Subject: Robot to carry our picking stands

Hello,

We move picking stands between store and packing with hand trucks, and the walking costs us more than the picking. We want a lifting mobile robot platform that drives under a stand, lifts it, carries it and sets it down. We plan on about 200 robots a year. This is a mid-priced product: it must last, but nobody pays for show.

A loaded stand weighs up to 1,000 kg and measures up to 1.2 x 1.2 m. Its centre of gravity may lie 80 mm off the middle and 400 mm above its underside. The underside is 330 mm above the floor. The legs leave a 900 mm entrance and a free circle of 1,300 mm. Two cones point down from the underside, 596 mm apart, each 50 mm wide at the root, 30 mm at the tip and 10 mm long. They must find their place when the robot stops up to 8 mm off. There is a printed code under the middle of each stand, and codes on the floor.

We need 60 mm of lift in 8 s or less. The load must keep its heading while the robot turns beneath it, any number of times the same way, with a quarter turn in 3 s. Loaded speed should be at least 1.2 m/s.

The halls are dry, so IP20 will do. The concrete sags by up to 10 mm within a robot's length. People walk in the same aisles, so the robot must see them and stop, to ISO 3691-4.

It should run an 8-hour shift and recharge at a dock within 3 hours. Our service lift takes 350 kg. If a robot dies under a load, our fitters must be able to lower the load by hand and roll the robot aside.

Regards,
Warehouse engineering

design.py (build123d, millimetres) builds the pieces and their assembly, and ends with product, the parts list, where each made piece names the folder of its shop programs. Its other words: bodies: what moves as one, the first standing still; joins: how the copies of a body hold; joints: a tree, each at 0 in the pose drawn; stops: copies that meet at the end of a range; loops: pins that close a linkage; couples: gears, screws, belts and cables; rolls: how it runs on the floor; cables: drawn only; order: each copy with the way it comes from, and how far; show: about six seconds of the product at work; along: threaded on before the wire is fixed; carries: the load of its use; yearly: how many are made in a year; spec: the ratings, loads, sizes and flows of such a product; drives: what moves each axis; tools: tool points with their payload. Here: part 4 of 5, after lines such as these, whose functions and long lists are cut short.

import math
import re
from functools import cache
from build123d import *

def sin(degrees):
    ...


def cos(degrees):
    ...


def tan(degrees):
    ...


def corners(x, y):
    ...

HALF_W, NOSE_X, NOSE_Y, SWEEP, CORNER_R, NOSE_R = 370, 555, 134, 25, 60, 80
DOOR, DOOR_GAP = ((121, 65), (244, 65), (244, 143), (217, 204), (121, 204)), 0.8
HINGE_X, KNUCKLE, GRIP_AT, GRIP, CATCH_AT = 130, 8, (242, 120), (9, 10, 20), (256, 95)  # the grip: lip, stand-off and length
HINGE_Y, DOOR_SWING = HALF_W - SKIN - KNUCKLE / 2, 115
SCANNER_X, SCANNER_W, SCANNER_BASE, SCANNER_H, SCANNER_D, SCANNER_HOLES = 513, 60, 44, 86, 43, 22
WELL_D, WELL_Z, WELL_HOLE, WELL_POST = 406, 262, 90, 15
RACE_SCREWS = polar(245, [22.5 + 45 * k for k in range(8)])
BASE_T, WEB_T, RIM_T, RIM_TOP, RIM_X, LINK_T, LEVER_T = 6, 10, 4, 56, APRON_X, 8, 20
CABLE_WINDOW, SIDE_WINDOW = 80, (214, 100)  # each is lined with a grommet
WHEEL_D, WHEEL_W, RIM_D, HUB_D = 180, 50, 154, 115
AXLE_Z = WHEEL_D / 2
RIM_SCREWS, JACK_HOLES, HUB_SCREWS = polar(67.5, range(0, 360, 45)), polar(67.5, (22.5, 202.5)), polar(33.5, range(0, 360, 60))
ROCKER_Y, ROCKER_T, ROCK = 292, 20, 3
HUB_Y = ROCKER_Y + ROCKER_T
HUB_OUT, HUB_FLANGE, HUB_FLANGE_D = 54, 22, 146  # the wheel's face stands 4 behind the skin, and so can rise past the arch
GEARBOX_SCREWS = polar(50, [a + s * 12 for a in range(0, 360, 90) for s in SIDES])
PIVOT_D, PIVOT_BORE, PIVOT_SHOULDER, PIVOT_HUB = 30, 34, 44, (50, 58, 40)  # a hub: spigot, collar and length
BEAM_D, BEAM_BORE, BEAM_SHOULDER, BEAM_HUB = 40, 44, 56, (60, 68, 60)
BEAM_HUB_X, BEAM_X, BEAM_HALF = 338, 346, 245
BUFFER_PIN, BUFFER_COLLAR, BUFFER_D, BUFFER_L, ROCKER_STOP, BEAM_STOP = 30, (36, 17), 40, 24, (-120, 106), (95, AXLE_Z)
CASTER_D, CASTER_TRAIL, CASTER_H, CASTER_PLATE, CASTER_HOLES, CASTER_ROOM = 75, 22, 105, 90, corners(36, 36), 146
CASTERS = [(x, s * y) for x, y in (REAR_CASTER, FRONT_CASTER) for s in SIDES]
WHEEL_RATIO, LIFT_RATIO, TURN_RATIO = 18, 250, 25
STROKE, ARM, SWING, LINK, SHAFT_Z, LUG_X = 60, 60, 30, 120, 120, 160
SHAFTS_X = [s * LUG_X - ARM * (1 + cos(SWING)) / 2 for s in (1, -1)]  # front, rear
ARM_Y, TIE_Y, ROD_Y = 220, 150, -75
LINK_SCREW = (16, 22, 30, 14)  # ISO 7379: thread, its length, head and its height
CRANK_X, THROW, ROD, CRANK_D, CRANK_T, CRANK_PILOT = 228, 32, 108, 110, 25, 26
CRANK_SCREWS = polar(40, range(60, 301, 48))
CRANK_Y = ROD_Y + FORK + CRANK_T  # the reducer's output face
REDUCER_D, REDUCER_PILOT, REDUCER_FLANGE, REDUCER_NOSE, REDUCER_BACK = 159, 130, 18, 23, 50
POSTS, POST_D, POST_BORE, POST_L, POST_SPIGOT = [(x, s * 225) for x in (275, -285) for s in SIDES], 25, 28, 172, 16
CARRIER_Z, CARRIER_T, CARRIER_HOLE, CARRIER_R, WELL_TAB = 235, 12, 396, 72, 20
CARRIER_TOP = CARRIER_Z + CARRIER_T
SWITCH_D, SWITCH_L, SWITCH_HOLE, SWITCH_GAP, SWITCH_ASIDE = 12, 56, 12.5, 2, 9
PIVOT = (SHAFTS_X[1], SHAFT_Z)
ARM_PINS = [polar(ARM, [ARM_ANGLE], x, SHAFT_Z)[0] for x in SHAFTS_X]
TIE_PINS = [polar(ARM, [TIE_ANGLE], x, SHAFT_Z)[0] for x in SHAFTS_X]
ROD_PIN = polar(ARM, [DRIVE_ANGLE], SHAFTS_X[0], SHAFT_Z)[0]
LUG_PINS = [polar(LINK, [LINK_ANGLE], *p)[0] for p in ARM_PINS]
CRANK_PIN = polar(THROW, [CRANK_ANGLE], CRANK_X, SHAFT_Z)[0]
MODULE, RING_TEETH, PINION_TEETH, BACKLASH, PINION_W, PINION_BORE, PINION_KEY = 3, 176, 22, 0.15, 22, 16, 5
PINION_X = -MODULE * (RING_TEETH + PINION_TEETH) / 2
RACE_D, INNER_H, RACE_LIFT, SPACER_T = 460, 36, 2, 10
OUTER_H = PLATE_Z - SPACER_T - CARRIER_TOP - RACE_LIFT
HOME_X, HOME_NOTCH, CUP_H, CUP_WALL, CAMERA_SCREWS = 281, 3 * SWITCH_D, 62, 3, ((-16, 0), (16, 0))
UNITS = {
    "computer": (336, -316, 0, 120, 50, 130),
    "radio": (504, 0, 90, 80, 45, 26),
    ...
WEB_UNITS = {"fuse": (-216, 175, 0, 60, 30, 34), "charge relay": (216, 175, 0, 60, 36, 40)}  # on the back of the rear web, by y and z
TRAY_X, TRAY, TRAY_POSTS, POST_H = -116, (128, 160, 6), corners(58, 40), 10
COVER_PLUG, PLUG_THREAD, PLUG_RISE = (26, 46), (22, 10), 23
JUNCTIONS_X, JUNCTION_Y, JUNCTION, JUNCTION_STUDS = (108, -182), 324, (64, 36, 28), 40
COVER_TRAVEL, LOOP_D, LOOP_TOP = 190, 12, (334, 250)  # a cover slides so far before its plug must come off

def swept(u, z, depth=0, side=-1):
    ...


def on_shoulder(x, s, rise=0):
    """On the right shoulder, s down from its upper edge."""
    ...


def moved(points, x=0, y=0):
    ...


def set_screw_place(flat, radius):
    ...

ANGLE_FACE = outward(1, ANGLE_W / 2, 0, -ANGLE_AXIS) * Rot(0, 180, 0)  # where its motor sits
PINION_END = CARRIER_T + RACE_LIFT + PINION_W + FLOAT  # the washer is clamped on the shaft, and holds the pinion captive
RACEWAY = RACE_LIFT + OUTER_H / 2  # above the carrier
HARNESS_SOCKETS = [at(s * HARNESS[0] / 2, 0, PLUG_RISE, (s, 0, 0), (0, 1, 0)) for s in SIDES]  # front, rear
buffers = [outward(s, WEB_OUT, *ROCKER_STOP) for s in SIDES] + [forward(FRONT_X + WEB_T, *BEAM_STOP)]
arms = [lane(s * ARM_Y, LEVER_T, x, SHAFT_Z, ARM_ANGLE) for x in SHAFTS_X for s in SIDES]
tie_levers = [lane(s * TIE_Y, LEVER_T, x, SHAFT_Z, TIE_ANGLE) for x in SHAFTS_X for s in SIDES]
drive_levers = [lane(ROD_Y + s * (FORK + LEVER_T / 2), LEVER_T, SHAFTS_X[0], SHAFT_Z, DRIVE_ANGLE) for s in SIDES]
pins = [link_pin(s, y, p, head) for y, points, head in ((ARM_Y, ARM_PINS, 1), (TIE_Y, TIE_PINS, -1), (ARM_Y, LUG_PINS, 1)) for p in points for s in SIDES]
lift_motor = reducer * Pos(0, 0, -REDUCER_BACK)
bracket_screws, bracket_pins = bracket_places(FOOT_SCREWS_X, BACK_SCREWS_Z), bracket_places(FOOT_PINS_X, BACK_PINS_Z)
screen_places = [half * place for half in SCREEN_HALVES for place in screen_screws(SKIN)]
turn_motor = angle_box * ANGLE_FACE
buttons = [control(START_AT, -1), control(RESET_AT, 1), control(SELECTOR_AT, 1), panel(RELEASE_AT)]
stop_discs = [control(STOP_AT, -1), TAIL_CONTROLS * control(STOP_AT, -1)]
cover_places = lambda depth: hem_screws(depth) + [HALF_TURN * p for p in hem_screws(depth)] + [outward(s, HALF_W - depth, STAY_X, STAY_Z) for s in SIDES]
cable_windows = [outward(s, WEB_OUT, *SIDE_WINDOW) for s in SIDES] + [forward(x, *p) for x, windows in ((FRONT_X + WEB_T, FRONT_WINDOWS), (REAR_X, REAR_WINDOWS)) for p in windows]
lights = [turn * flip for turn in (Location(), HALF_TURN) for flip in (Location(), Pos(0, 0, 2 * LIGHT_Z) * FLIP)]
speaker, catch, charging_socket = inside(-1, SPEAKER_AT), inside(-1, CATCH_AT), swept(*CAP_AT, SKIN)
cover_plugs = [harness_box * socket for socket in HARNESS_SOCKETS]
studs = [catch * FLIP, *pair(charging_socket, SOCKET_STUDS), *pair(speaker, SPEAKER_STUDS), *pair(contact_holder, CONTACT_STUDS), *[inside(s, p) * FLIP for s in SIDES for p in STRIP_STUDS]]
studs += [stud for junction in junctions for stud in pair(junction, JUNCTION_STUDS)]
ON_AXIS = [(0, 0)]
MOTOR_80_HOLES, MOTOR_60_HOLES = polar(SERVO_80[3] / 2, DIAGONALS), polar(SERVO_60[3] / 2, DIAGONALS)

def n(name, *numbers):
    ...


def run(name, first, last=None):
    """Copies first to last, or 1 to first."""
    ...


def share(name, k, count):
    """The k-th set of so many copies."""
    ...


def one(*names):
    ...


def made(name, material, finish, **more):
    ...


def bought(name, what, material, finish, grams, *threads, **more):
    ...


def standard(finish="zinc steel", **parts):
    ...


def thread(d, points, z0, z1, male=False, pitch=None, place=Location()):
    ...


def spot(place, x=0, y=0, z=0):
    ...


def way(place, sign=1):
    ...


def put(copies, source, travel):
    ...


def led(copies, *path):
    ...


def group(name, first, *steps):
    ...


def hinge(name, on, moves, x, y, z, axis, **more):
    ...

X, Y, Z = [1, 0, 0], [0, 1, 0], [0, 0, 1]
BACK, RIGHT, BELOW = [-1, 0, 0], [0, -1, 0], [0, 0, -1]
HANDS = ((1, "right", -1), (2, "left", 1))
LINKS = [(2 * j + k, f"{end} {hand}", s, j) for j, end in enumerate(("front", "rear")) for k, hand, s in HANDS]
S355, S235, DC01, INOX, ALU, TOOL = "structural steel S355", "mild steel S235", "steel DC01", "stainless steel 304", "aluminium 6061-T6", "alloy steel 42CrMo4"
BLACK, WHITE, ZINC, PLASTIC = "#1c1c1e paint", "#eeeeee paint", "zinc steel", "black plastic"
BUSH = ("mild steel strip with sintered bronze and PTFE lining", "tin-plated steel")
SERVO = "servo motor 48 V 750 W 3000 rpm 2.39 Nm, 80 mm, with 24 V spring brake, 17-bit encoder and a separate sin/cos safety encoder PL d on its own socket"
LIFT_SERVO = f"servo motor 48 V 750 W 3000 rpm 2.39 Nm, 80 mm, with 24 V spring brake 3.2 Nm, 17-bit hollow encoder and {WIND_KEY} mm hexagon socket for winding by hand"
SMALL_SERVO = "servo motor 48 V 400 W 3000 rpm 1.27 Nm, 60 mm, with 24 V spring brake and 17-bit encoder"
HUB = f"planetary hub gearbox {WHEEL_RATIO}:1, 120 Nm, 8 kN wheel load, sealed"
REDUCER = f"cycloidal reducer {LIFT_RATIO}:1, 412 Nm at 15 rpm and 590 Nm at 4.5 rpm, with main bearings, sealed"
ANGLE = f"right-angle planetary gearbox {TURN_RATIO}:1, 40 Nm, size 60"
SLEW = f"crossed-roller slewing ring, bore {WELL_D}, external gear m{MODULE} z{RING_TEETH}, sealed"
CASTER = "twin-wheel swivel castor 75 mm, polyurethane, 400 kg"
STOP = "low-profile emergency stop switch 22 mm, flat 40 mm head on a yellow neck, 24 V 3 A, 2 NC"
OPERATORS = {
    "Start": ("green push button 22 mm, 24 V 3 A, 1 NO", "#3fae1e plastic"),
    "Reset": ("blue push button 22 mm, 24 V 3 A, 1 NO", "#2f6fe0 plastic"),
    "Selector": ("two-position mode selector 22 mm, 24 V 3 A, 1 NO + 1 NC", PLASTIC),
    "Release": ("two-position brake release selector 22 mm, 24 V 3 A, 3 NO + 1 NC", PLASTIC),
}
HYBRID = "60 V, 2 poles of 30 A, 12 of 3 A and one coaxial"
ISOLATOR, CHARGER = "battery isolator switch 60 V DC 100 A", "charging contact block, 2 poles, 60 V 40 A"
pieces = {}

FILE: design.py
for entry in [
    *[made(name, S355, BLACK) for name in ("Base plate", "Side web", "Left side web", "Front web", "Web flange", "Rear web", "Reducer bracket", "Buffer pin", "Rocker", "Pivot hub", "Beam", "Beam hub", "Rocker shelf", "Beam shelf", "Gusset", "Carrier", "Carrier lug", "Spacer ring", "Load plate")],
    *[made(name, S235, BLACK) for name in ("Rim", "Cover stay")],
    *[made(name, DC01, BLACK) for name in ("Lift screen", "Battery cradle", "Battery strap", "Service panel", "Scanner stand", "Scanner pocket", "Right control tray", "Left control tray", "Rear control tray", "Cable tray", "Camera stand")],
    *[made(name, S355, ZINC) for name in ("Lift arm", "Tie lever", "Drive lever", "Link strap", "Tie strap", "Connecting rod")],
    *[made(name, TOOL, "steel") for name in ("Pivot pin", "Beam pin", "Rod pin", "Crank")],
    made("Guide post", "hardened shaft steel", "steel"),
    *[made(name, "steel C45", "blackened steel") for name in ("Cross shaft", "Shaft housing")],
    made("Pinion", TOOL, "blackened steel"),
    made("Guide block", ALU, "aluminium"),
    made("Electronics tray", "aluminium 5052-H32", "aluminium"),
    made("Wheel rim", ALU, "#77787a anodised aluminium"),
    made("Mat", "rubber NBR", "#48484a rubber"),
    made("Locating socket", "stainless steel 303", "polished stainless steel"),
    *[made(name, INOX, "brushed stainless steel") for name in ("Name plate", "Well floor", "Shield")],
    *[made(name, DC01, WHITE) for name in ("Front skirt", "Front top", "Deck", "Rear skirt", "Rear top", "Tail top", "Facet", "Door", "Door grip")],
    *[made(name, S355, WHITE) for name in ("Hinge pin half", "Hinge socket half")],
    *[made(name, DC01, "#c4491f paint") for name in ("Right seam strip", "Left seam strip")],
    made("Round cap", "acetal (POM)", "#eeeeee plastic"),
    made("Diffuser", "resin", "#55ccff plastic"),
    made("Camera cup", "acetal (POM)", PLASTIC),
    made("Interface board", "FR4", "green"),
    # Cap screws are of class 10.9, and every screw goes in with medium-strength threadlocker
    standard(Pivot_screw="ISO4762 M8x20", Pivot_end_screw="ISO4762 M12x25", Beam_end_screw="ISO4762 M16x30", Caster_screw="ISO4762 M8x16", Servo_screw="ISO4762 M6x20", Spindle_screw="ISO4762 M8x30"),
    standard(Hub_screw="ISO4762 M5x8", Rim_screw="ISO4762 M6x35", Housing_screw="ISO4762 M8x16", Lever_screw="ISO4026 M8x12", Crank_screw="ISO4762 M10x30", Reducer_screw="ISO4762 M8x30"),
    standard(Bracket_screw="ISO10642 M8x20", Block_screw="ISO4762 M8x25", Post_screw="ISO4762 M8x20", Race_screw="ISO4762 M8x35", Angle_screw="ISO4762 M6x20", Turn_motor_screw="ISO4762 M5x20", Pinion_screw="ISO4762 M6x16"),
    standard(Plate_screw="ISO4762 M8x30", Socket_screw="ISO10642 M4x12", Camera_screw="ISO7380 M3x8", Unit_screw="ISO4762 M4x8", Tray_screw="ISO4762 M4x12", Drive_screw="ISO4762 M4x8"),
    standard(Board_screw="ISO7380 M3x8", Strap_screw="ISO4762 M5x8", Foot_screw="ISO4762 M5x8", Scanner_screw="ISO4762 M4x10", Harness_screw="ISO4762 M4x10", Cup_nut="ISO4032 M3", Clip_nut="ISO4032 M3"),
    standard(Pocket_nut="CLINCH M5", Cable_tray_screw="ISO7380 M4x6", Switch_nut="ISO4035 M12x1"),
    {"Shield nut": {"bought": "CLINCH M4", "material": "hardened stainless steel A286", "finish": "stainless steel"}},  # type SP, which is harder than stainless sheet
    standard("blackened steel", Spacer_screw="ISO10642 M8x20", Name_plate_screw="ISO7380 M3x6", Well_screw="ISO7380 M3x8", Deck_screw="ISO7380 M5x8", Cover_screw="ISO7380 M4x16", Shield_screw="ISO7380 M4x6", Screen_screw="ISO7380 M4x8", Clip_screw="ISO7380 M3x6", Plate_dowel="ISO2338 10x30"),
    *[bought(name, f"extra large washer ISO 7094 M{d}", "steel", ZINC, grams) for name, d, grams in (("Pivot washer", 12, 43), ("Beam washer", 16, 87))],
    bought("Link pin", "shoulder screw 20 x 40, M16, ISO 7379, 12.9", "alloy steel 12.9", "blackened steel", 200, thread(LINK_SCREW[0], ON_AXIS, -4, -LINK_SCREW[1], True)),
    bought("Link nut", "self-locking nut DIN 985 M16, class 8", "steel", ZINC, 34, thread(LINK_SCREW[0], ON_AXIS, 0, 16)),
    bought("Rivet nut", "blind rivet nut M4, flat head, sheet 2.5-4.5, steel", "steel", ZINC, 1.7, thread(4, ON_AXIS, -7.5, -13)),
    bought("Pinion washer", "extra large washer ISO 7094 M6", "steel", ZINC, 5),
    bought("Stud nut", "serrated flange nut M4, class 8, zinc plated", "steel", ZINC, 1.3, thread(4, ON_AXIS, 0, 4.6)),
    *[bought(name, "slotted spring pin ISO 8752 10 x 24, heavy duty", "spring steel", "blackened steel", 9) for name in ("Race dowel", "Bracket pin")],
    bought("Battery pad", "self-adhesive EPDM foam pad 20 x 40 x 5", "foam", "black rubber", 0.6),
    bought("Large grommet", f"rubber edge grommet for a hole of {CABLE_WINDOW} in plate of {WEB_T}", "rubber EPDM", "black rubber", 11),
    bought("Post washer", "heavy washer DIN 6340 8.4 x 23 x 4", "steel", "blackened steel", 11),
    standard("black rubber", Cap_ring="ORING 27x1.5"),
    bought("Grommet", "rubber grommet for a hole of 18, bore 14", "rubber EPDM", "black rubber", 1.5),
    *[bought(name, "flanged composite bush 30 x 34 x 16, flange 42", *BUSH, 31) for name in ("Pivot bush", "Shaft bush")],
    bought("Beam bush", "flanged composite bush 40 x 44 x 26, flange 53", *BUSH, 63),
    bought("Crank bush", "flanged composite bush 25 x 28 x 11.5, flange 35", *BUSH, 15),
    bought("Guide bush", "flanged composite bush 25 x 28 x 21.5, flange 35", *BUSH, 24),
    bought("Eye bush", "flanged composite bush 20 x 23 x 11.5, flange 30", *BUSH, 12),
    bought("Pin circlip", "shaft circlip DIN 471 20 x 1.2, groove 19 x 1.3", "spring steel", "blackened steel", 1.4),
    bought("Crank circlip", "shaft circlip DIN 471 25 x 1.2, groove 23.9 x 1.3", "spring steel", "blackened steel", 2),
    bought("Buffer rubber", f"polyurethane tube {BUFFER_PIN} x {BUFFER_D} x {BUFFER_L}, 90 Shore A", "polyurethane rubber", "black rubber", 16),
    bought("Tyre", "cast polyurethane tread 180 x 50, 93 Shore A, 700 kg, bonded to the rim", "polyurethane rubber", "#2b2b2b rubber", 405),
    bought("Caster plate", CASTER, "steel", ZINC, 560),
    bought("Caster fork", CASTER, "steel", ZINC, 720),
    bought("Caster wheels", CASTER, "polyurethane on steel", "#c8642a rubber", 800),
    bought("Servo stator", SERVO, "aluminium", "black anodised aluminium", 2700),
    bought("Servo rotor", SERVO, "steel", "steel", 900),
    bought("Lift stator", LIFT_SERVO, "aluminium", "black anodised aluminium", 2600),
    bought("Lift rotor", LIFT_SERVO, "steel", "steel", 900),
    bought("Turn stator", SMALL_SERVO, "aluminium", "black anodised aluminium", 1300),
    bought("Turn rotor", SMALL_SERVO, "steel", "steel", 400),
    bought("Hub spindle", HUB, "steel", "blackened steel", 1900, thread(8, GEARBOX_SCREWS, 0, 14)),
    bought("Hub input", HUB, "steel", "steel", 180),
    bought("Hub housing", HUB, "steel", "#151515 paint", 2500, thread(6, RIM_SCREWS, HUB_FLANGE, HUB_FLANGE - 14), thread(5, HUB_SCREWS, HUB_OUT - 5.3, HUB_OUT - 15)),
    bought("Reducer case", REDUCER, "steel", "blackened steel", 3900, thread(6, MOTOR_80_HOLES, -REDUCER_BACK, 14 - REDUCER_BACK)),
    bought("Reducer input", REDUCER, "steel", "steel", 150),
    bought("Reducer output", REDUCER, "steel", "steel", 2250, thread(10, CRANK_SCREWS, REDUCER_NOSE, REDUCER_NOSE - 20)),
    bought("Angle case", ANGLE, "aluminium", "aluminium", 1350, thread(5, MOTOR_60_HOLES, 0, 14, place=ANGLE_FACE)),
    bought("Angle input", ANGLE, "steel", "steel", 90),
    bought("Angle output", ANGLE, "steel", "steel", 350, thread(6, ON_AXIS, PINION_END, PINION_END - 17)),
    bought("Inner race", SLEW, TOOL, "blackened steel", 9500),
    bought("Outer race", SLEW, TOOL, "blackened steel", 9800, thread(8, RACE_SCREWS, RACE_LIFT + OUTER_H, RACE_LIFT + OUTER_H - 20)),
    bought("Proximity switch", "inductive proximity switch M12, 24 V PNP, 4 mm", "brass", "nickel", 30, thread(SWITCH_D, ON_AXIS, 0, -SWITCH_L, True, 1)),
    *[bought(name, f"hexagon standoff M{d} x {high}, male-female", "brass", "nickel", grams, thread(d, ON_AXIS, 0, -6, True), thread(d, ON_AXIS, high, high - 8)) for name, d, high, grams in (("Well standoff", 3, WELL_POST, 3), ("Board standoff", 3, POST_H, 2), ("Tray standoff", 4, POST_H, 3))],
    bought("Weld stud", "weld stud M4 x 10, ISO 13918 PT, steel 4.8, copper plated", "mild steel", "copper", 1, thread(4, ON_AXIS, 0.8, 10, True)),
    bought("Rack camera", "code-reading camera 24 V 3 W, Ethernet", "aluminium", PLASTIC, 110, thread(3, CAMERA_SCREWS, 0, 7)),
    bought("Floor camera", "code-reading camera with ring light 24 V 5 W, Ethernet", "aluminium", PLASTIC, 140),
    bought("Computer", "fanless navigation computer 24 V 25 W, with CAN and Ethernet switch", "aluminium", "black anodised aluminium", 1200),
    bought("Radio", "Wi-Fi client 24 V 4 W", "aluminium", "grey paint", 160),
    bought("Safety controller", "two-channel safety controller 24 V 5 W, with two safety encoder inputs that monitor speed, direction, ramp and standstill, and delayed outputs", "PC", "yellow plastic", 400),
    bought("Contactor", "DC safety contactor 60 V 150 A, coil 24 V 3 W", "PA6-GF30", PLASTIC, 380),
    bought("Main fuse", "fuse holder with fuse 80 V DC 100 A", "PA6-GF30", PLASTIC, 120),
    bought("Control fuse", "panel fuse holder 22 mm with fuse 80 V DC 10 A", "PA6-GF30", PLASTIC, 45, thread(22, ON_AXIS, -0.5, -13, True, 1.5)),
    bought("Brake socket", "panel socket 22 mm, 2 keyed poles, 24 V 3 A, with two diodes that keep its supply and the robot's own apart", "PA6-GF30", PLASTIC, 20, thread(22, ON_AXIS, -0.5, -13, True, 1.5)),
    bought("Fuse block", "fuse block 80 V DC 100 A, with plus and minus bars and five fuses of 30 A", "PA6-GF30", PLASTIC, 260),
    bought("Precharge unit", "precharge unit 60 V, relay and resistor 22 ohm 25 W, coil 24 V 1 W", "PA6-GF30", PLASTIC, 70),
    bought("Brake chopper", "brake chopper 57 V with resistor 2 ohm, 100 W mean and 1,600 W peak", "aluminium", "aluminium", 380),
    bought("Charge relay", "changeover relay 60 V DC 40 A, coil 24 V 2 W", "PA6-GF30", PLASTIC, 150),
    bought("Converter", "DC-DC converter 48 V to 24 V 10 A 240 W", "aluminium", "aluminium", 550),
    bought("Gyro", "six-axis inertial sensor 24 V 1 W, CAN", "aluminium", "red anodised aluminium", 45),
    bought("Servo drive", "servo drive 48 V 25 A, 60 A peak, CANopen, with safe torque off, and a brake output and a brake release input that diodes keep apart", "aluminium", "#2d3b55 paint", 420),
    bought("Battery", "lithium iron phosphate battery pack 48 V 40 Ah, with management board, protection, charge fuse, shunt and thermistor", "steel", "#27496d paint", 19000),
    bought("Scanner", "2D laser scanner 270 degrees, 24 V 4 W, Ethernet and safety outputs", "PC", "#101012 plastic", 300, thread(4, moved(corners(SCANNER_HOLES, SCANNER_HOLES), -4), 0, 8)),
    bought("Isolator", ISOLATOR, "PA6", PLASTIC, 160, thread(22, ON_AXIS, 0, 12, True, 1.5)),
    bought("Isolator knob", ISOLATOR, "PA6", "red plastic", 10),
    bought("Door catch", "magnetic catch 8 N", "PA6", "white plastic", 10),
    bought("Charging socket", "charging socket, 2 poles and pilot, 60 V 20 A", "PA6", PLASTIC, 40),
    bought("Harness box", f"distribution box with two differently keyed sockets, {HYBRID}", "PA6-GF30", "grey plastic", 160, *[thread(PLUG_THREAD[0], ON_AXIS, 0, PLUG_THREAD[1], True, 1, socket) for socket in HARNESS_SOCKETS]),
    bought("Cover plug", f"keyed cable plug with coupling nut, {HYBRID}", "PA6-GF30", PLASTIC, 45, thread(PLUG_THREAD[0], ON_AXIS, 0, PLUG_THREAD[1] + 1, pitch=1)),
    bought("Cover junction", "terminal box 60 V 30 A, with strain reliefs for one cable and eight leads", "PA6", "grey plastic", 60),
    bought("Speaker", "loudspeaker 8 ohm 3 W in a housing", "ABS", PLASTIC, 130),
    bought("Contact holder", CHARGER, "PA6-GF30", PLASTIC, 80),
    *[bought(name, CHARGER, "copper", "copper", 25) for name in ("Plus contact", "Minus contact")],
    bought("LED strip", "flexible LED strip, blue, 24 V 1.5 W, self-adhesive", "silicone", "white plastic", 4),
    bought("Bumper", "safety edge 14 x 18 with 8k2 end resistor, self-adhesive", "rubber EPDM", "#333335 rubber", 240),
    bought("Antenna", "Wi-Fi rod antenna with elbow and SMA bulkhead", "TPE", PLASTIC, 14, thread(6.35, ON_AXIS, 0, -8, True, 0.706)),
    bought("Antenna nut", "SMA nut 1/4-36", "brass", "brass", 0.5, thread(6.35, ON_AXIS, 0, 2, pitch=0.706)),
    bought("Antenna clip", "nylon rod clip 11 mm", "PA6", PLASTIC, 1),
    bought("Stop disc", "emergency stop legend disc 60 mm", "PC", "#ecd010 plastic", 3),
    bought("Stop body", STOP, "zinc", "chrome", 20, thread(22, ON_AXIS, -0.5, -13, True, 1.5)),
    bought("Stop neck", STOP, "PA6", "#ecd010 plastic", 5),
    bought("Stop head", STOP, "PA6", "#f2423f plastic", 12),
    bought("Stop contacts", STOP, "PA6", "grey plastic", 28),
    *[bought(f"{name} body", what, "PA6", "chrome" if name == "Selector" else PLASTIC, 14, thread(22, ON_AXIS, -0.5, -13, True, 1.5)) for name, (what, _) in OPERATORS.items()],
    *[bought(f"{name} head", what, "PA6", colour, 3) for name, (what, colour) in OPERATORS.items()],
    *[bought(f"{name} contacts", what, "PA6", "grey plastic", 24) for name, (what, _) in OPERATORS.items()],
    bought("Panel nut", "panel nut M22 x 1.5", "PA6", "grey plastic", 3, thread(22, ON_AXIS, 0, 6, pitch=1.5)),
]:
    pieces.update(entry)

bodies = {"frame": one("Base plate")}
joints, loops, couples = [], [], []
for k, hand, s in HANDS:
    bodies[f"{hand} rocker"] = [*n("Rocker", k), *n("Pivot hub", k), *n("Rocker shelf", k), *n("Gusset", k), *share("Pivot bush", k, 2), *n("Caster plate", k), *share("Caster screw", k, 4), *n("Servo stator", k), *share("Servo screw", k, 4), *n("Hub spindle", k), *share("Spindle screw", k, 8)]
    bodies[f"{hand} wheel"] = [*n("Hub housing", k), *share("Hub screw", k, 6), *n("Wheel rim", k), *n("Tyre", k), *share("Rim screw", k, 8)]
    bodies[f"{hand} rotor"] = [*n("Servo rotor", k), *n("Hub input", k)]
    joints += [
        hinge(f"{hand} rocker", "frame", f"{hand} rocker", PIVOT[0], s * (ROCKER_Y + PIVOT_HUB[2] / 2), PIVOT[1], Y, range=[-ROCK, ROCK], holds_by="load"),
        hinge(f"{hand} wheel", f"{hand} rocker", f"{hand} wheel", 0, s * (HUB_Y + HUB_OUT - WHEEL_W / 2), AXLE_Z, Y),
        hinge(f"{hand} rotor", f"{hand} rocker", f"{hand} rotor", 0, s * ROCKER_Y, AXLE_Z, Y),
    ]
    couples.append({"follows": f"{hand} rotor", "drive": f"{hand} wheel", "ratio": -WHEEL_RATIO, "between": [f"Hub input-{k}", f"Hub housing-{k}"], "unit": True})
bodies["beam"] = [*one("Beam", "Beam hub"), *run("Beam shelf", 2), *n("Gusset", 3, 4), *run("Beam bush", 2), *n("Caster plate", 3, 4), *run("Caster screw", 9, 16)]
joints.append(hinge("beam", "frame", "beam", BEAM_HUB_X + BEAM_HUB[2] / 2, 0, AXLE_Z, X, range=[-ROCK, ROCK], holds_by="load"))
for k, ((x, y), on) in enumerate(zip(CASTERS, ("right rocker", "left rocker", "beam", "beam")), 1):
    bodies[f"caster fork {k}"], bodies[f"caster wheels {k}"] = n("Caster fork", k), n("Caster wheels", k)
    joints += [hinge(f"caster swivel {k}", on, f"caster fork {k}", x, y, CASTER_H - 10, Z), hinge(f"caster wheel {k}", f"caster fork {k}", f"caster wheels {k}", x - CASTER_TRAIL, y, CASTER_D / 2, Y)]

bodies["carrier"] = [
    *one("Carrier", "Inner race", "Angle case", "Turn stator", "Well floor", "Camera cup", "Rack camera"), *run("Carrier lug", 4), *run("Eye bush", 17, 24), *run("Race screw", 12), *run("Race dowel", 2),
    *run("Angle screw", 4), *run("Turn motor screw", 4), *[c for name in ("Guide post", "Post washer", "Post screw", "Well standoff", "Cup nut") for c in run(name, 4)],
    *run("Lift screen", 2), *run("Screen screw", 12), *run("Well screw", 8), *run("Camera screw", 2), "Proximity switch-3", *n("Switch nut", 5, 6)]
bodies["turntable"] = [*one("Outer race", "Spacer ring", "Load plate", "Mat", "Plate dowel", "Name plate"), *run("Plate screw", 8), *run("Spacer screw", 8), *run("Locating socket", 2), *run("Socket screw", 4), *run("Name plate screw", 4)]
bodies["pinion"] = one("Pinion", "Pinion washer", "Pinion screw", "Angle output")
bodies["turn rotor"] = one("Turn rotor", "Angle input")
bodies["crank"] = [*one("Crank", "Crank circlip", "Reducer output"), *run("Crank screw", 6)]
bodies["lift rotor"] = one("Lift rotor", "Reducer input")
bodies["connecting rod"] = ["Connecting rod-1", *run("Crank bush", 2), *n("Eye bush", 25, 26)]
bodies["door"] = [*one("Door", "Door grip"), *run("Hinge socket half", 2)]
joints += [
    {"name": "lift", "type": "slide", "on": "frame", "moves": "carrier", "at": [0, 0, CARRIER_Z], "axis": Z, "range": [0, STROKE]},
    hinge("turntable", "carrier", "turntable", 0, 0, CARRIER_TOP + RACEWAY, Z),
    hinge("pinion", "carrier", "pinion", PINION_X, 0, CARRIER_Z, Z),
    hinge("turn rotor", "carrier", "turn rotor", *spot(turn_motor), Y),
    hinge("crank", "frame", "crank", CRANK_X, CRANK_Y, SHAFT_Z, RIGHT),
    hinge("lift rotor", "frame", "lift rotor", *spot(lift_motor), RIGHT),
    hinge("connecting rod", "crank", "connecting rod", CRANK_PIN[0], ROD_Y, CRANK_PIN[1], RIGHT),
    # The door swings freely when open, and its magnet holds it shut
    hinge("door", "frame", "door", HINGE_X, -HINGE_Y, DOOR[0][1], BELOW, range=[0, DOOR_SWING], holds_by="hand"),
]
for k, end in ((1, "front"), (2, "rear")):
    bodies[f"{end} shaft"] = [f"Cross shaft-{k}", *share("Lift arm", k, 2), *share("Tie lever", k, 2), *share("Lever screw", k, 2), *share("Lever screw", k + 2, 2), *share("Eye bush", k, 4), *share("Eye bush", k + 2, 4)]
    joints.append(hinge(f"{end} shaft", "frame", f"{end} shaft", SHAFTS_X[k - 1], 0, SHAFT_Z, RIGHT))
bodies["front shaft"] += [*run("Drive lever", 2), *n("Lever screw", 9, 10), "Rod pin-1", "Pin circlip-1"]
loops.append({"between": ["connecting rod", "front shaft"], "at": [ROD_PIN[0], ROD_Y, ROD_PIN[1]], "axis": RIGHT})
for k, name, s, j in LINKS:
    bodies[f"{name} link"] = [*share("Link strap", k, 2), *n("Link pin", k, k + 8), *n("Link nut", k, k + 8)]
    joints.append(hinge(f"{name} link", f"{name.split()[0]} shaft", f"{name} link", ARM_PINS[j][0], s * ARM_Y, ARM_PINS[j][1], RIGHT))
    loops.append({"between": [f"{name} link", "carrier"], "at": [LUG_PINS[j][0], s * ARM_Y, LUG_PINS[j][1]], "axis": RIGHT})
for k, hand, s in HANDS:
    bodies[f"{hand} tie rod"] = [*share("Tie strap", k, 2), *n("Link pin", k + 4, k + 6), *n("Link nut", k + 4, k + 6)]
    joints.append(hinge(f"{hand} tie rod", "front shaft", f"{hand} tie rod", TIE_PINS[0][0], s * TIE_Y, TIE_PINS[0][1], RIGHT))
    loops.append({"between": [f"{hand} tie rod", "rear shaft"], "at": [TIE_PINS[1][0], s * TIE_Y, TIE_PINS[1][1]], "axis": RIGHT})
couples += [
    {"follows": "lift rotor", "drive": "crank", "ratio": LIFT_RATIO, "between": ["Reducer input-1", "Reducer output-1"], "unit": True},
    {"follows": "pinion", "drive": "turntable", "ratio": -RING_TEETH / PINION_TEETH, "between": ["Pinion-1", "Outer race-1"]},
    {"follows": "turn rotor", "drive": "pinion", "ratio": TURN_RATIO, "between": ["Angle input-1", "Angle output-1"], "unit": True},
]


def joined(kind, firsts, seconds):
    """Pairs of copies; one second copy may take several firsts in turn."""
    return [[a, seconds[k * len(seconds) // len(firsts)], kind] for k, a in enumerate(firsts)]


EYES = [*run("Lift arm", 4), *run("Tie lever", 4), *run("Carrier lug", 4), "Connecting rod-1"]
SWINGING = [*run("Rocker", 2), "Beam-1"]
SHELVES = [*run("Rocker shelf", 2), *run("Beam shelf", 2)]
SIDE_WEBS, CROSS_WEBS = one("Side web", "Left side web"), one("Front web", "Rear web")
HOUSINGS = [*run("Shaft housing", 2), *run("Pivot pin", 2)]
joins = [
    # MIG fillet welds on the frame, rockers, beam and carrier
    *joined("weld", [*SIDE_WEBS, *CROSS_WEBS, "Battery cradle-1", *run("Rim", 2)], one("Base plate")),
    *[[web, side, "weld"] for web in CROSS_WEBS for side in SIDE_WEBS],
    *[["Web flange-1", web, "weld"] for web in CROSS_WEBS[:1] + SIDE_WEBS],
    *joined("weld", run("Cover stay", 2), SIDE_WEBS), *joined("weld", run("Buffer pin", 3), SIDE_WEBS + CROSS_WEBS[:1]),
    *joined("weld", [*run("Pivot hub", 2), "Beam hub-1"], SWINGING),
    *joined("weld", SHELVES, SWINGING + ["Beam-1"]), *joined("weld", run("Gusset", 4), SWINGING + ["Beam-1"]), *joined("weld", run("Gusset", 4), SHELVES),
    *joined("weld", run("Carrier lug", 4), one("Carrier")),
    # TIG seams on the covers, dressed before coating; studs by capacitor discharge
    *joined("weld", [*one("Front top", "Deck", "Right control tray", "Left control tray"), *run("Hinge pin half", 2), *run("Weld stud", 3)], one("Front skirt")),
    *joined("weld", one("Right control tray", "Left control tray"), one("Deck")),
    *joined("weld", [*one("Rear top", "Tail top", "Rear control tray"), *run("Facet", 2), *run("Weld stud", 4, 11)], one("Rear skirt")),
    *joined("weld", [*run("Facet", 2), "Tail top-1"], one("Rear top")), ["Rear control tray-1", "Tail top-1", "weld"],
    *joined("weld", run("Weld stud", 12, 15), one("Front top", "Rear top")),
    *joined("weld", ["Door grip-1", *run("Hinge socket half", 2)], one("Door")),
    *joined("press", run("Pivot bush", 4), run("Pivot hub", 2)), *joined("press", run("Beam bush", 2), one("Beam hub")),
    *joined("press", run("Guide bush", 8), run("Guide block", 4)), *joined("press", run("Shaft bush", 4), HOUSINGS),
    *joined("press", run("Eye bush", 26), EYES), *joined("press", run("Crank bush", 2), one("Connecting rod")),
    *joined("press", run("Bracket pin", 3), one("Reducer bracket")), ["Rod pin-1", "Drive lever-2", "press"], ["Grommet-1", "Scanner pocket-1", "snap"],
    ["Plate dowel-1", "Outer race-1", "press"],  # a light m6 fit, standing on the floor of its hole
    ["Cap ring-1", "Round cap-1", "press"], ["Cap ring-1", "Charging socket-1", "press"],  # the O-ring's squeeze, undone by hand
    *joined("crimp", run("Rivet nut", 12), run("Rim", 2)), *joined("crimp", n("Rivet nut", 13, 14), run("Cover stay", 2)),
    *joined("press", run("Race dowel", 2), one("Carrier")), *joined("press", run("Pocket nut", 4), one("Scanner pocket")), *joined("press", run("Shield nut", 4), one("Shield")),
    ["Pin circlip-1", "Rod pin-1", "snap"], ["Crank circlip-1", "Crank-1", "snap"],
    *joined("glue", run("Tyre", 2), run("Wheel rim", 2)),  # by the bonding agent that the blasted rim is coated with before the tread is poured
    *joined("press", run("Stop head", 2), run("Stop neck", 2)), ["Isolator knob-1", "Isolator-1", "press"],  # they are sold as one
    *joined("snap", run("Large grommet", 2), SIDE_WEBS), *joined("snap", run("Large grommet", 3, 6), CROSS_WEBS),
    *joined("glue", run("Battery pad", 4), run("Battery strap", 2)), *joined("glue", run("Buffer rubber", 3), run("Buffer pin", 3)),
    ["Mat-1", "Load plate-1", "glue"], *joined("glue", run("Bumper", 2), run("Rim", 2)),
    *joined("glue", run("Diffuser", 4), one("Front skirt", "Rear skirt")), *joined("glue", run("LED strip", 4), run("Diffuser", 4)),
]


def bushed(name, first, k):
    """The two bushes of an eye, from both sides."""
    return [put(f"{name}-{first + 2 * k - 2}", Y, 15), put(f"{name}-{first + 2 * k - 1}", RIGHT, 15)]


def pinned(k):
    return [put(f"Link pin-{k}", way(pins[k - 1]), 70), put(f"Link nut-{k}", way(pins[k - 1], -1), 24)]


def lug_pinned(k, s, end):
    """The upper pins go in over the side webs, and their nuts come down through the hatch."""
    return [put(f"Link pin-{k}", [0, s, 0], 90), led(f"Link nut-{k}", (0, -s * 130, 0), (-end * 70, 0, 0), (0, 0, 150))]


def rocker_steps(k, hand, s):
    out, inward = [0, s, 0], [0, -s, 0]
    return group(
        f"{hand} rocker", f"Rocker-{k}", put(f"Rocker shelf-{k}", inward, 20), put(f"Gusset-{k}", Z, 60), put(f"Pivot hub-{k}", out, 25),
        put(f"Pivot bush-{2 * k - 1}", inward, 20), put(f"Pivot bush-{2 * k}", out, 20),
        put([f"Hub {part}-{k}" for part in ("spindle", "input", "housing")], out, 20), put(share("Hub screw", k, 6), out, 20), put(share("Spindle screw", k, 8), inward, 35),
        put([f"Servo stator-{k}", f"Servo rotor-{k}"], inward, 45), put(share("Servo screw", k, 4), inward, 170))


def caster_steps(k):
    return [put([f"Caster {part}-{k}" for part in ("plate", "fork", "wheels")], BELOW, 90), put(share("Caster screw", k, 4), BELOW, 20)]


def lever_steps(name, k, s, screw, place, flat):
    return [put(f"{name}-{k}", [0, s, 0], 400), put(f"Lever screw-{screw}", way(place * set_screw_place(flat, 0)), 20)]


def tie_steps(k, s):
    return [*lever_steps("Tie lever", k, s, k + 4, tie_levers[k - 1], 90), *bushed("Eye bush", 9, k)]


def arm_steps(j):
    steps = []
    for k, _, s, _ in LINKS[2 * j:2 * j + 2]:
        steps += [*lever_steps("Lift arm", k, s, k, arms[k - 1], 180), *bushed("Eye bush", 1, k), put(share("Link strap", k, 2), Z, 180), *pinned(k)]
    return steps


def housing_steps(k, s):
    out = [0, s, 0]
    return [group(f"housing {k}", HOUSINGS[k - 1], put(f"Shaft bush-{k}", [0, -s, 0], 30)), put(f"@housing {k}", out, 45), put(share("Housing screw", k, 4), out, 20)]


def screws_of(*units):
    return [c for name in units for c in share("Unit screw", list(UNITS | WEB_UNITS).index(name) + 1, 2)]


def unit_steps(source=Z, **units):
    """Cased units, each with its name in the layout, and then their screws."""
    return [put(one(*(name.replace("_", " ") for name in units)), source, 220), put(screws_of(*units.values()), source, 220)]


def operator_steps(name, place, nut, *more, k=1):
    front = [f"{name} {part}-{k}" for part in ("body", "head", *more)]
    return [put(front, way(place), 20), put(f"Panel nut-{nut}", way(place, -1), 20), put(f"{name} contacts-{k}", way(place, -1), 10)]


def stop_steps(k):
    return [put(f"Stop disc-{k}", way(stop_discs[k - 1]), 30), *operator_steps("Stop", stop_discs[k - 1], k, "neck", k=k)]


def from_outside(name, places, travel):
    """Each copy along its own axis, those that point the same way in one step."""
    ways = {tuple(way(place)): [] for place in places}
    for k, place in enumerate(places, 1):
        ways[tuple(way(place))].append(f"{name}-{k}")
    return [put(copies, list(source), travel) for source, copies in ways.items()]


def studded(name, numbers):
    source = way(studs[numbers[0] - 1])
    return [put(name, source, 12), put(n("Stud nut", *numbers), source, 12)]


def light_steps(k):
    inward = [round(v, 4) for v in lights[k - 1].x_axis.direction * -sin(45 - SWEEP / 2) + lights[k - 1].y_axis.direction * cos(45 - SWEEP / 2)]
    return [put(f"Diffuser-{k}", inward, 15), put(f"LED strip-{k}", inward, 15)]


SHOULDER = way(on_shoulder(0, 0))
CASED = 2 * len(UNITS | WEB_UNITS)  # screws; those of the floor camera and its stand follow them
# Service, with wheels and load plate left on, the lift at any height and no power. Behind the door: isolator, control fuse, brake release and brake socket.
# Through the well, once its floor is unscrewed: drives, contactor, fuse block and floor camera. Each cover slides 190 on its slack cable,
# is unplugged through the open seam on the left, and then comes off. The rear one goes 24 back, 14 up and back; under it are the main fuse,
# the charge relay and the battery, which lifts 25 and draws back when its side plugs and straps are off. The front one goes 190 forward,
# 14 up over its bumper, and on; under it are the computer, safety controller, interface board and converter, and the left side window.
# A long 8 mm hexagon key through that window winds the lift motor against its brake, which stays on: 93 turns lower a load left raised.
order = [
    group("frame", "Base plate-1", put(SIDE_WEBS, Z, 30), put(CROSS_WEBS, Z, 220), put("Web flange-1", Z, 20), put("Battery cradle-1", Z, 220),
          put("Rim-1", X, 450), put("Rim-2", BACK, 450), put(run("Cover stay", 2), Z, 60), *from_outside("Buffer pin", buffers, 15)),
    {"put": ["@frame"]},
    *from_outside("Rivet nut", cover_places(0), 20), *from_outside("Large grommet", cable_windows, 15), *from_outside("Buffer rubber", buffers, 30),
    put("Reducer bracket-1", Z, 220), *from_outside("Bracket pin", bracket_pins, 70), *from_outside("Bracket screw", bracket_screws, 70),
    put("Beam pin-1", X, 55), led(run("Pivot screw", 4), (90, 0, 0), (0, 0, 200)),
    put(run("Cable tray", 2), Z, 220), put(run("Cable tray screw", 6), Z, 220),
    group("floor camera", "Camera stand-1", put("Floor camera-1", Z, 10), put(run("Unit screw", CASED + 1, CASED + 2), Z, 50)),
    put("@floor camera", Z, 220), put(run("Unit screw", CASED + 3, CASED + 6), Z, 220),
    *unit_steps(Contactor="contactor", Fuse_block="fuse block", Precharge_unit="precharge", Brake_chopper="chopper", Gyro="gyro"),
    *unit_steps(BACK, Main_fuse="fuse", Charge_relay="charge relay"),
    put(run("Tray standoff", 4) + run("Board standoff", 6), Z, 220),
    group("drives", "Electronics tray-1", put(run("Servo drive", 4), Z, 20), put(run("Drive screw", 8), Z, 100)),
    put(["@drives"], Z, 220), put("Interface board-1", Z, 220), put(run("Tray screw", 4) + run("Board screw", 6), Z, 220),
    put(n("Proximity switch", 1, 2), Y, 50), put(n("Switch nut", 1, 3), RIGHT, 40), put(n("Switch nut", 2, 4), Y, 50),
    # The whole linkage is built on the bench, and the rod pin is pressed there
    group("connecting rod", "Connecting rod-1", *bushed("Crank bush", 1, 1), *bushed("Eye bush", 25, 1)),
    group("rear shaft", "Cross shaft-2", *tie_steps(3, -1), *tie_steps(4, 1)),
    group("linkage", "Cross shaft-1", *tie_steps(1, -1), put(n("Tie strap", 1, 2), Z, 60), *pinned(5),
          *[step for k in (1, 2) for step in lever_steps("Drive lever", k, 1, k + 8, drive_levers[k - 1], 180)], put("@connecting rod", X, 60), put("Rod pin-1", Y, 75), put("Pin circlip-1", RIGHT, 6),
          *tie_steps(2, 1), put(n("Tie strap", 3, 4), Z, 60), *pinned(6),
          put("@rear shaft", BACK, 80), *pinned(7), *pinned(8), *arm_steps(0), *arm_steps(1)),
    put("@linkage", Z, 220), *[step for k, _, s, _ in LINKS for step in housing_steps(k, s)],
    group("reducer", one("Reducer case", "Reducer input", "Reducer output"), put("Crank-1", RIGHT, 15), put(run("Crank screw", 6), RIGHT, 40)),
    led("@reducer", (0, 82, 0), (0, 0, 220)), led(run("Reducer screw", 8), (0, 66, 0), (0, 0, 220)), put("Crank circlip-1", RIGHT, 6),
    led(one("Lift stator", "Lift rotor"), (0, 38, 0), (0, 0, 220)), put(run("Servo screw", 9, 12), Y, 170),
    group("service panel", "Service panel-1", put("Isolator-1", Y, 20), put("Panel nut-8", RIGHT, 20), put("Isolator knob-1", RIGHT, 15),
          put("Control fuse-1", RIGHT, 45), put("Panel nut-7", Y, 45), put("Brake socket-1", RIGHT, 45), put("Panel nut-9", Y, 45), *operator_steps("Release", buttons[3], 6)),
    group("scanner", "Scanner pocket-1", put(run("Pocket nut", 4), BELOW, 10), put("Grommet-1", X, 8), put("Scanner-1", Z, 60), put("Scanner stand-1", BELOW, 20), put(run("Scanner screw", 4), BELOW, 130)),
    *[group(f"guide {k}", f"Guide block-{k}", put(f"Guide bush-{2 * k - 1}", BELOW, 25), put(f"Guide bush-{2 * k}", Z, 25)) for k in range(1, 5)],
    group("well", "Well floor-1", put("Camera cup-1", BELOW, 10), put(run("Well screw", 5, 8), Z, 12), put(run("Cup nut", 4), BELOW, 65), put("Rack camera-1", Z, 70), put(run("Camera screw", 2), BELOW, 12)),
    group("carrier", "Carrier-1", put(run("Carrier lug", 4), BELOW, 10), *[step for k in range(1, 5) for step in bushed("Eye bush", 17, k)], put(run("Race dowel", 2), Z, 30),
          put(one("Inner race", "Outer race"), Z, 20), put(run("Race screw", 12), Z, 50),
          put(one("Angle case", "Angle input", "Angle output"), BELOW, 45), put(run("Angle screw", 4), BELOW, 110), put(one("Turn stator", "Turn rotor"), Y, 35), put(run("Turn motor screw", 4), Y, 150),
          put("Pinion-1", Z, 40), put("Pinion washer-1", Z, 15), put("Pinion screw-1", Z, 30),
          put(run("Guide post", 4), BELOW, 20), put(run("Post washer", 4), Z, 40), put(run("Post screw", 4), Z, 60),
          put([f"@guide {k}" for k in range(1, 5)], BELOW, 150),
          put("Proximity switch-3", BELOW, 45), put("Switch nut-5", BELOW, 25), put("Switch nut-6", Z, 40), put(run("Well standoff", 4), Z, 50)),
    put("@carrier", Z, 200), *[put(share("Block screw", k, 4), [0, math.copysign(1, y), 0], 30) for k, (_, y) in enumerate(POSTS, 1)],
    *[step for k, _, s, j in LINKS for step in lug_pinned(k + 8, s, 1 - 2 * j)],
    put("@well", Z, 90), put(run("Well screw", 4), Z, 30), put(run("Lift screen", 2), Z, 90), *from_outside("Screen screw", screen_places, 12),
    *[step for k, hand, s in HANDS for step in (rocker_steps(k, hand, s), put(f"@{hand} rocker", [0, s, 0], 260), put(f"Pivot washer-{k}", [0, s, 0], 60), put(f"Pivot end screw-{k}", [0, s, 0], 70))],
    group("beam", "Beam-1", put(run("Beam shelf", 2), X, 20), put(n("Gusset", 3, 4), Z, 60), put("Beam hub-1", X, 35), put("Beam bush-1", BACK, 30), put("Beam bush-2", X, 30)),

    led("@beam", (0, 0, 0.01), (68, 0, 0), (0, 0, 260)), put("Beam washer-1", X, 10), put("Beam end screw-1", X, 40),
    *[step for k in range(1, 5) for step in caster_steps(k)],
    led("Converter-1", (0, 0, 2), (12, 0, 0), (0, 0, 220)), put(screws_of("converter"), Z, 220), *unit_steps(Computer="computer", Radio="radio", Safety_controller="safety"),
    led("@service panel", (15, -9, 0), (0, 0, 30), (0, -15, 0), (0, 0, 220)), put("@scanner", Z, 220), put(run("Foot screw", 6), Z, 220),
    *[group(f"strap {k}", f"Battery strap-{k}", put(share("Battery pad", k, 2), BELOW, 10)) for k in (1, 2)],
    put("Battery-1", Z, 240), put(["@strap 1", "@strap 2"], Z, 240), put(run("Strap screw", 4), Z, 240),
    group("door", "Door-1", put("Door grip-1", RIGHT, 10), put(run("Hinge socket half", 2), Y, 10), put("Hinge pin half-1", BELOW, 10), put("Hinge pin half-2", Z, 10)),
    group("shield", "Shield-1", put(n("Shield nut", 1, 2), Y, 10), put(n("Shield nut", 3, 4), RIGHT, 10)),
    group("cap", "Round cap-1", put("Cap ring-1", way(charging_socket, -1), 8)),
    group("front cover", "Front skirt-1", put("Deck-1", Z, 60), put("Front top-1", Z, 40), put("Right control tray-1", way(swept(0, 0), -1), 30), put("Left control tray-1", way(swept(0, 0, 0, 1), -1), 30),
          put("@door", Y, 20), put("Weld stud-1", Y, 10), put(n("Weld stud", 2, 3), way(studs[1]), 10), put(n("Weld stud", 12, 13), BELOW, 10),
          put("@shield", X, 200), put(n("Shield screw", 1, 2), RIGHT, 12), put(n("Shield screw", 3, 4), Y, 12),
          *studded("Door catch-1", [1]), *studded("Charging socket-1", [2, 3]), *studded("Cover junction-1", [12, 13]), put("@cap", way(charging_socket), 12), *light_steps(1), *light_steps(2),
          *stop_steps(1), *[step for k, name in enumerate(("Start", "Reset", "Selector")) for step in operator_steps(name, buttons[k], k + 3)]),
    group("rear cover", "Rear skirt-1", put("Rear top-1", Z, 40), put("Tail top-1", Z, 40), put(run("Facet", 2), Z, 40), put("Rear control tray-1", way(stop_discs[1], -1), 30),
          put(n("Weld stud", 4, 5, 8, 9), Y, 10), put(n("Weld stud", 10, 11), RIGHT, 10), put(n("Weld stud", 6, 7), X, 10), put(n("Weld stud", 14, 15), BELOW, 10), *stop_steps(2), *studded("Cover junction-2", [14, 15]),
          *studded("Speaker-1", [4, 5]), *studded(one("Contact holder", "Plus contact", "Minus contact"), [6, 7]), *studded("Right seam strip-1", [8, 9]), *studded("Left seam strip-1", [10, 11]), *light_steps(3), *light_steps(4),
          put("Antenna clip-1", SHOULDER, 10), put(run("Clip screw", 2), SHOULDER, 20), put(run("Clip nut", 2), [-v for v in SHOULDER], 10), put("Antenna-1", SHOULDER, 25), put("Antenna nut-1", [-v for v in SHOULDER], 10)),
    # Each cover slides on from its end, and is plugged in through the open seam before its last stretch
    put("Harness box-1", Y, 60), put(run("Harness screw", 2), Y, 60),
    put("Cover plug-2", BACK, 14), led("@rear cover", (-24, 0, 0), (0, 0, 14), (-600, 0, 0)), put("Cover plug-1", X, 14), put("@front cover", X, 620),
    *from_outside("Cover screw", cover_places(0), 20), put(run("Deck screw", 4), Z, 90),
    put("Bumper-1", X, 230), put("Bumper-2", BACK, 230),
    *[step for k, hand, s in HANDS for step in (group(f"{hand} wheel", f"Wheel rim-{k}", {"put": [f"Tyre-{k}"], "in_place": "poured"}), put(f"@{hand} wheel", [0, s, 0], 60), put(share("Rim screw", k, 8), [0, s, 0], 45))],
    group("plate", "Load plate-1", put("Spacer ring-1", BELOW, 10), put(run("Spacer screw", 8), Z, 25), put("Mat-1", Z, 10), put(run("Locating socket", 2), Z, 20), put(run("Socket screw", 4), Z, 20), put("Name plate-1", Z, 10), put(run("Name plate screw", 4), Z, 15)),
    put("Plate dowel-1", Z, 30), put("@plate", Z, 40), put(run("Plate screw", 8), Z, 45),
]


def laid(d, body, start, moves):
    """Points and directions along a cable that is tied down on one body, with bends of 3.5 diameters' radius. "z80" goes on to z = 80."""
    spots = [Vector(start)]
    for move in moves.split():
        given = dict(re.findall(r"([xyz])([-\d.]+)", move))
        spots.append(Vector(*(float(given.get(axis, value)) for axis, value in zip("xyz", spots[-1]))))
    ways = [(b - a).normalized() for a, b in zip(spots, spots[1:])]
    points = [(spots[0], ways[0])]
    for corner, a, b in zip(spots[1:], ways, ways[1:]):
        leg = 3.5 * d * tan(a.get_angle(b) / 2)
        points += [(corner - a * leg, a), (corner + b * leg, b)]
    points.append((spots[-1], ways[-1]))
    kept = [p for p, q in zip(points, points[1:]) if (q[0] - p[0]).length > 0.5] + points[-1:]
    return [[body, *([round(v, 3) for v in vector] for vector in point)] for point in kept]


def wire(d, colour, start, moves, moving=(), bow=None):
    """A cable on the frame. One that begins on a rocker or the carrier hangs free between its two runs; its bow holds the slack for the stroke."""
    slack = [["frame", list(bow), BELOW]] if bow else []
    return {"d": d, "finish": f"{colour} rubber", "through": [*moving, *slack, *laid(d, "frame", start, moves)]}


def service_loop(k):
    """From a cover's plug to its junction. The bend rolls half as far as the cover slides, and has 15 more than that to roll."""
    end, (x, y, z) = 1 - 2 * k, spot(cover_plugs[k], z=COVER_PLUG[1])
    outlet, across = JUNCTIONS_X[k] + end * JUNCTION[0] / 2, Vector(0, LOOP_TOP[0] - y, LOOP_TOP[1] - z)
    bend, out, back = outlet + end * (COVER_TRAVEL / 2 + 15), (end, 0, 0), (-end, 0, 0)
    apex = Vector(bend + end * across.length / 2, y, z) + across / 2
    points = [((x, y, z), out), ((bend, y, z), out), (apex, across.normalized()), ((bend, *LOOP_TOP), back), ((outlet, *LOOP_TOP), back)]
    return {"d": LOOP_D, "finish": "black rubber", "through": [["frame", *([round(v, 3) for v in vector] for vector in point)] for point in points]}


# Rails
#   48 V, 100 A, in 16 mm2: battery > main fuse > isolator > contactor > plus bar of the fuse block; battery minus > its minus bar.
#   From the bars, each of the four servo drives (18, 18, 18 and 10 A rated) and the brake chopper has its own 30 A fuse and 2 x 4 mm2 cable.
#   The precharge unit fills the drives' capacitors through 22 ohm for 1 s before the contactor closes. The chopper takes what a full pack can't.
#   48 V, 20 A by the tail contacts or 10 A by the socket > charge relay > the battery's fused charge port. At rest the relay joins the socket alone;
#   it changes to the contacts only while the robot stands docked and the socket's pilot is open, so the bare contacts are dead otherwise.
#   24 V, 10 A: converter, fed from the isolator through the control fuse > safety controller, scanner, drive logic and brakes (4 A) and interface board (2 A).
#   5 V, 1 A and 3.3 V, 0.1 A: made on the interface board. The computer feeds both cameras through their data cables.
# Each motor has its own servo drive: an orange cable carries its three phases and its 24 V brake, and a green one its encoder.
# Each wheel motor has a second, sin/cos safety encoder, which the safety controller feeds and reads through a yellow cable, past the drives.
# From the two it watches speed, direction, ramp and standstill; an overspeed or a missed ramp takes torque off and closes the brakes at once.
# Both stop buttons, the reset button, both safety edges and the scanner's outputs go to the safety controller (yellow). Every stop is of category 1:
# the drives brake under power at 0.7 m/s2 (1.61 m and 2.1 s from 1.5 m/s), and at standstill torque goes off and the brakes close to hold.
# With 0.2 s to respond and 0.3 m to spare, the scanner's protective field reaches 2.2 m at full speed. The drives speed up at 0.5 m/s2.
# A stop button or an edge then opens the contactor too; the scanner doesn't. The scanner looks ahead, so reversing is limited to 0.1 m/s, behind the rear edge.
# The brake release selector has one pole and one lead for each wheel brake, with no software between. Diodes in the drive keep that lead and
# the drive's own brake output apart. A third pole tells the interface board, and the opening contact has the safety controller hold torque off.
# A low pack stops the drives first, and keeps a reserve for this. When it is dead, the brake socket feeds the selector from a portable battery.
# The robot's own 24 V reaches the selector through the socket too, and a diode in each supply lets the portable battery feed the brakes alone.
# The lift and home switches, the start button, the mode selector, the gyro, lights and speaker go to the interface board (grey).
# Cameras, scanner data and radio go to the computer (blue). There is no fan, and nothing electric turns with the load plate.
# Whatever sits in a cover is wired on the bench to that cover's junction, and reaches the frame by one slack cable and one plug.
# Cables cross the webs through grommets
# They are tied in the trays, to the webs or covers and to each other, and each ends in a plug; ties and small plugs are left out
cables = [
    # 48 V
    wire(8, "red", (-432, -139, 175), "y-200 x-384"),  # battery plus to the main fuse
    wire(8, "red", (-384, -232, 175), "x-440 y-156 z119 x-372 x-356y-160 x-324 z43 y-104 x152 x168z47 x200 y-248 z103 y-304 z39 x128 z103 x184 z143"),  # main fuse to the isolator
    wire(8, "red", (184, -304, 191), "z219 x228y-348 x268y-308 z111 x204 y-240 z55 y-92 x64 y-124z87 x28z123 y-60 z92"),  # isolator to the contactor
    wire(8, "red", (-20, -60, 92), "z107 y-72z127 z163 y-36 x-8y-16 y36 z115 y48z95 z76"),  # contactor to the plus bar
    wire(8, "black", (-452, -139, 175), "y-152 y-172z163 y-208 x-420 x-404z159 x-388 x-364z135 x-324 y-100 z51 x12 z111 y-44 x36y-20 y72 z76"),  # battery minus to the minus bar
    wire(8, "black", (16, 48, 76), "z95 x-8z119 z175 x-76 y12 x-84y-4 y-60 z138"),  # right wheel drive, two cores
    wire(8, "black", (-28, 48, 76), "z163 x-76 x-96z175 x-140 y-20 x-84 z138"),  # lift drive, two cores
    wire(8, "black", (-28, 72, 76), "z99 y96z123 z179 x-84 y20 z138"),  # turntable drive, two cores
    wire(8, "black", (-8, 72, 76), "z91 y60z111 z175 x-84 z138"),  # left wheel drive, two cores
    wire(7, "black", (16, 72, 76), "z111 x-48 x-72y88 x-88 x-112y104 x-148 z43 x-328 z107 y64 x-304y40 y0 z72"),  # brake chopper, two cores
    wire(5, "red", (4, -64, 92), "z111 y-52z123 z151 x-36 y-92 z51 x-256 z91 y-36 z64"),  # precharge across the contactor, and its coil
    wire(4, "red", (160, -304, 191), "z223 x200 z195 x216z179 z168"),  # isolator to the control fuse
    wire(4, "red", (225, -300, 159), "x240 x256y-284 x328 z199 x444 y-44 z87 x440z79 z71"),  # control fuse to the converter
    wire(4, "black", (36, 48, 76), "z103 y-92 z47 x212 x232z35 x308 y-164 z91 x332z115 z139 y-8 z171 x440 y-40 z95 y-32z79 z71"),  # minus bar to the converter
    # Charging
    wire(8, "black", (-390, 192, 175), "x-432 y139"),  # charge relay to the battery
    wire(4, "yellow", (-390, 224, 175), "x-400 x-416z167 x-436 y152 z111 x-380 x-372y156 x-328 z47 y112 x-148 x-132y104 x144 x152z43 x308 y228 z87 x332z111 z163 y264 x336y272 y292 z141"),  # charge relay's coil and the socket's pilot
    # Motors, brakes and encoders
    wire(7, "orange", (-132, -128, 71), "y-84 x-68 z111 y-60z135 z175 x-132 z138", laid(7, "right rocker", (-51, -184, 90), "x-60")),  # right wheel motor and brake
    wire(5, "green", (-104, -120, 71), "y-84 z163 y-12 x-148 y-60 z138", laid(5, "right rocker", (-51, -152, 90), "x-56")),  # right wheel encoder
    wire(5, "yellow", (-112, -168, 43), "y-148 y-124z67 x136 y-40 y-8z35 x296 y192 z87 x340 y260 z135 x388 y288z163 x416y316 z141", laid(5, "right rocker", (-51, -218, 90), "x-56")),  # right wheel safety encoder, to the safety controller
    wire(7, "orange", (-132, 128, 71), "y92 z111 y116z135 z175 y60 z138", laid(7, "left rocker", (-51, 184, 90), "x-60")),  # left wheel motor and brake
    wire(5, "green", (-104, 120, 71), "y84 z135 y60z159 z187 x-148 z138", laid(5, "left rocker", (-51, 152, 90), "x-56")),  # left wheel encoder
    wire(5, "yellow", (-112, 168, 43), "y148 y124z67 x168 x192z91 y200 x336 y248 z151 x356z171 x400y292 z141", laid(5, "left rocker", (-51, 218, 90), "x-56")),  # left wheel safety encoder, to the safety controller
    wire(7, "orange", (228, 144, 171), "z207 x300 z175 x308z151 z39 x200 x176y120 x160 x136y112 x-140 z179 y72 x-136y60 y48 y24z195 y-20 z163 x-132z151 z138"),  # lift motor and brake
    wire(5, "green", (228, 180, 171), "z203 y132 x300 z179 y140z159 z47 x188 x164y116 x-124 z167 y36 x-148y12 y-20 z138"),  # lift encoder
    wire(6, "orange", (-32, 104, 67), "x-68 y20 z195 x-132 z138", laid(6, "carrier", (-296, 124, 195), "z223 x-180 x-140y108 x-100"), (20, 116, 164)),  # turntable motor and brake
    wire(5, "green", (-20, 116, 67), "x-52 x-76y92 x-140 z163 y64 x-148y44 y20 z138", laid(5, "carrier", (-296, 152, 195), "z223 x-200 x-130y118 x-100"), (44, 108, 196)),  # turntable encoder
    # Safety
    wire(5, "black", (440, 44, 71), "z199 y240 x416y264 y292 z141"),  # 24 V to the safety controller
    wire(5, "yellow", (336, 316, 141), "z163 x308 x272y280 z87 x184 y132 x152z55 y92 x-16 x-40z79 y-20 y-56z115 x4 z92"),  # contactor and precharge coils, and the mirror contact
    wire(5, "yellow", (352, 292, 141), "z171 y256 x336y240 y200z131 x220 x180z91 y116 x148z59 x-116 z163 y64 z138"),  # CAN, safe torque off and logic supply to the left wheel drive
    wire(5, "yellow", (-116, 56, 138), "z147 y60z159 z183 y20 z159 y24z147 z138"),  # the same, on to the turntable drive
    wire(5, "yellow", (-116, 16, 138), "z147 y12z159 z195 y-28 z167 y-16z155 z138"),  # the same, on to the lift drive
    wire(5, "yellow", (-116, -24, 138), "z151 y-36z163 z203 y-80 z175 y-56z151 z138"),  # the same, on to the right wheel drive
    wire(5, "yellow", (483, -4, 175), "x336 y292 x384 z141"),  # scanner supply and safety outputs
    wire(4, "yellow", (352, -367.5, 35), "y-344 z171 y-316 x348y-308 y-296 x332y-280 y272 y288z163 y320 x400 z141"),  # front safety edge
    wire(4, "yellow", (-352, 367.5, 35), "y268 z123 y196 x-328y172 y148 z55 y116 x-152 x-136y100 x12 x28y108 x132 x148z63 x168 y152 y176z39 y200 x292 z83 x332 y256 z163 x384 y280 x368y296 y320 z141"),  # rear safety edge
    wire(4, "grey", (-452, 139, 175), "y160 z123 x-344 x-328z115 x-308 z39 y108 x-132 x-124y104 x152 x160z35 x244 x268y128 x292 z67 y188 x332 y276 x376 z187 y312 z167 x368z151 z141"),  # battery data
    wire(4, "yellow", (368, 292, 141), "z163 y260 x334z192 y-280 x304z171 x200 y-312z139 x168 y-292z119 x184z103 z93"),  # brake release selector: 24 V and 0 V, and its contact that is watched
    wire(4, "orange", (191, -292, 83), "x212 y-256 z35 x176 y-112 x156 x148z39 x-52 z127 y-68 z159 x-72 x-80y-64 x-100 z138"),  # brake release selector, first pole, to the right wheel brake
    wire(4, "orange", (172, -292, 73), "z55 x204 y-268z79 y-248z59 z35 y-88 x-28 z159 y-12 x-100y60 z138"),  # brake release selector, second pole, to the left wheel brake
    wire(4, "black", (186.5, -310, 90), "x211"),  # brake release selector to the brake socket beside it
    # Computer
    wire(5, "grey", (192, 352, 49.6), "z67 y336z83 y288 x272 z192 x344 y-292 x288z203 y-316z179 z166"),  # computer supply and CAN
    wire(5, "blue", (483, 4, 175), "x376 x356z184 x332 y-264 x384 y-316 z166"),  # scanner data
    wire(5, "blue", (0, 0, 141), "z167 y-40 y-64z143 y-92 z39 x188 y-256 z111 y-316 x272 z191 x312 z166"),  # floor camera
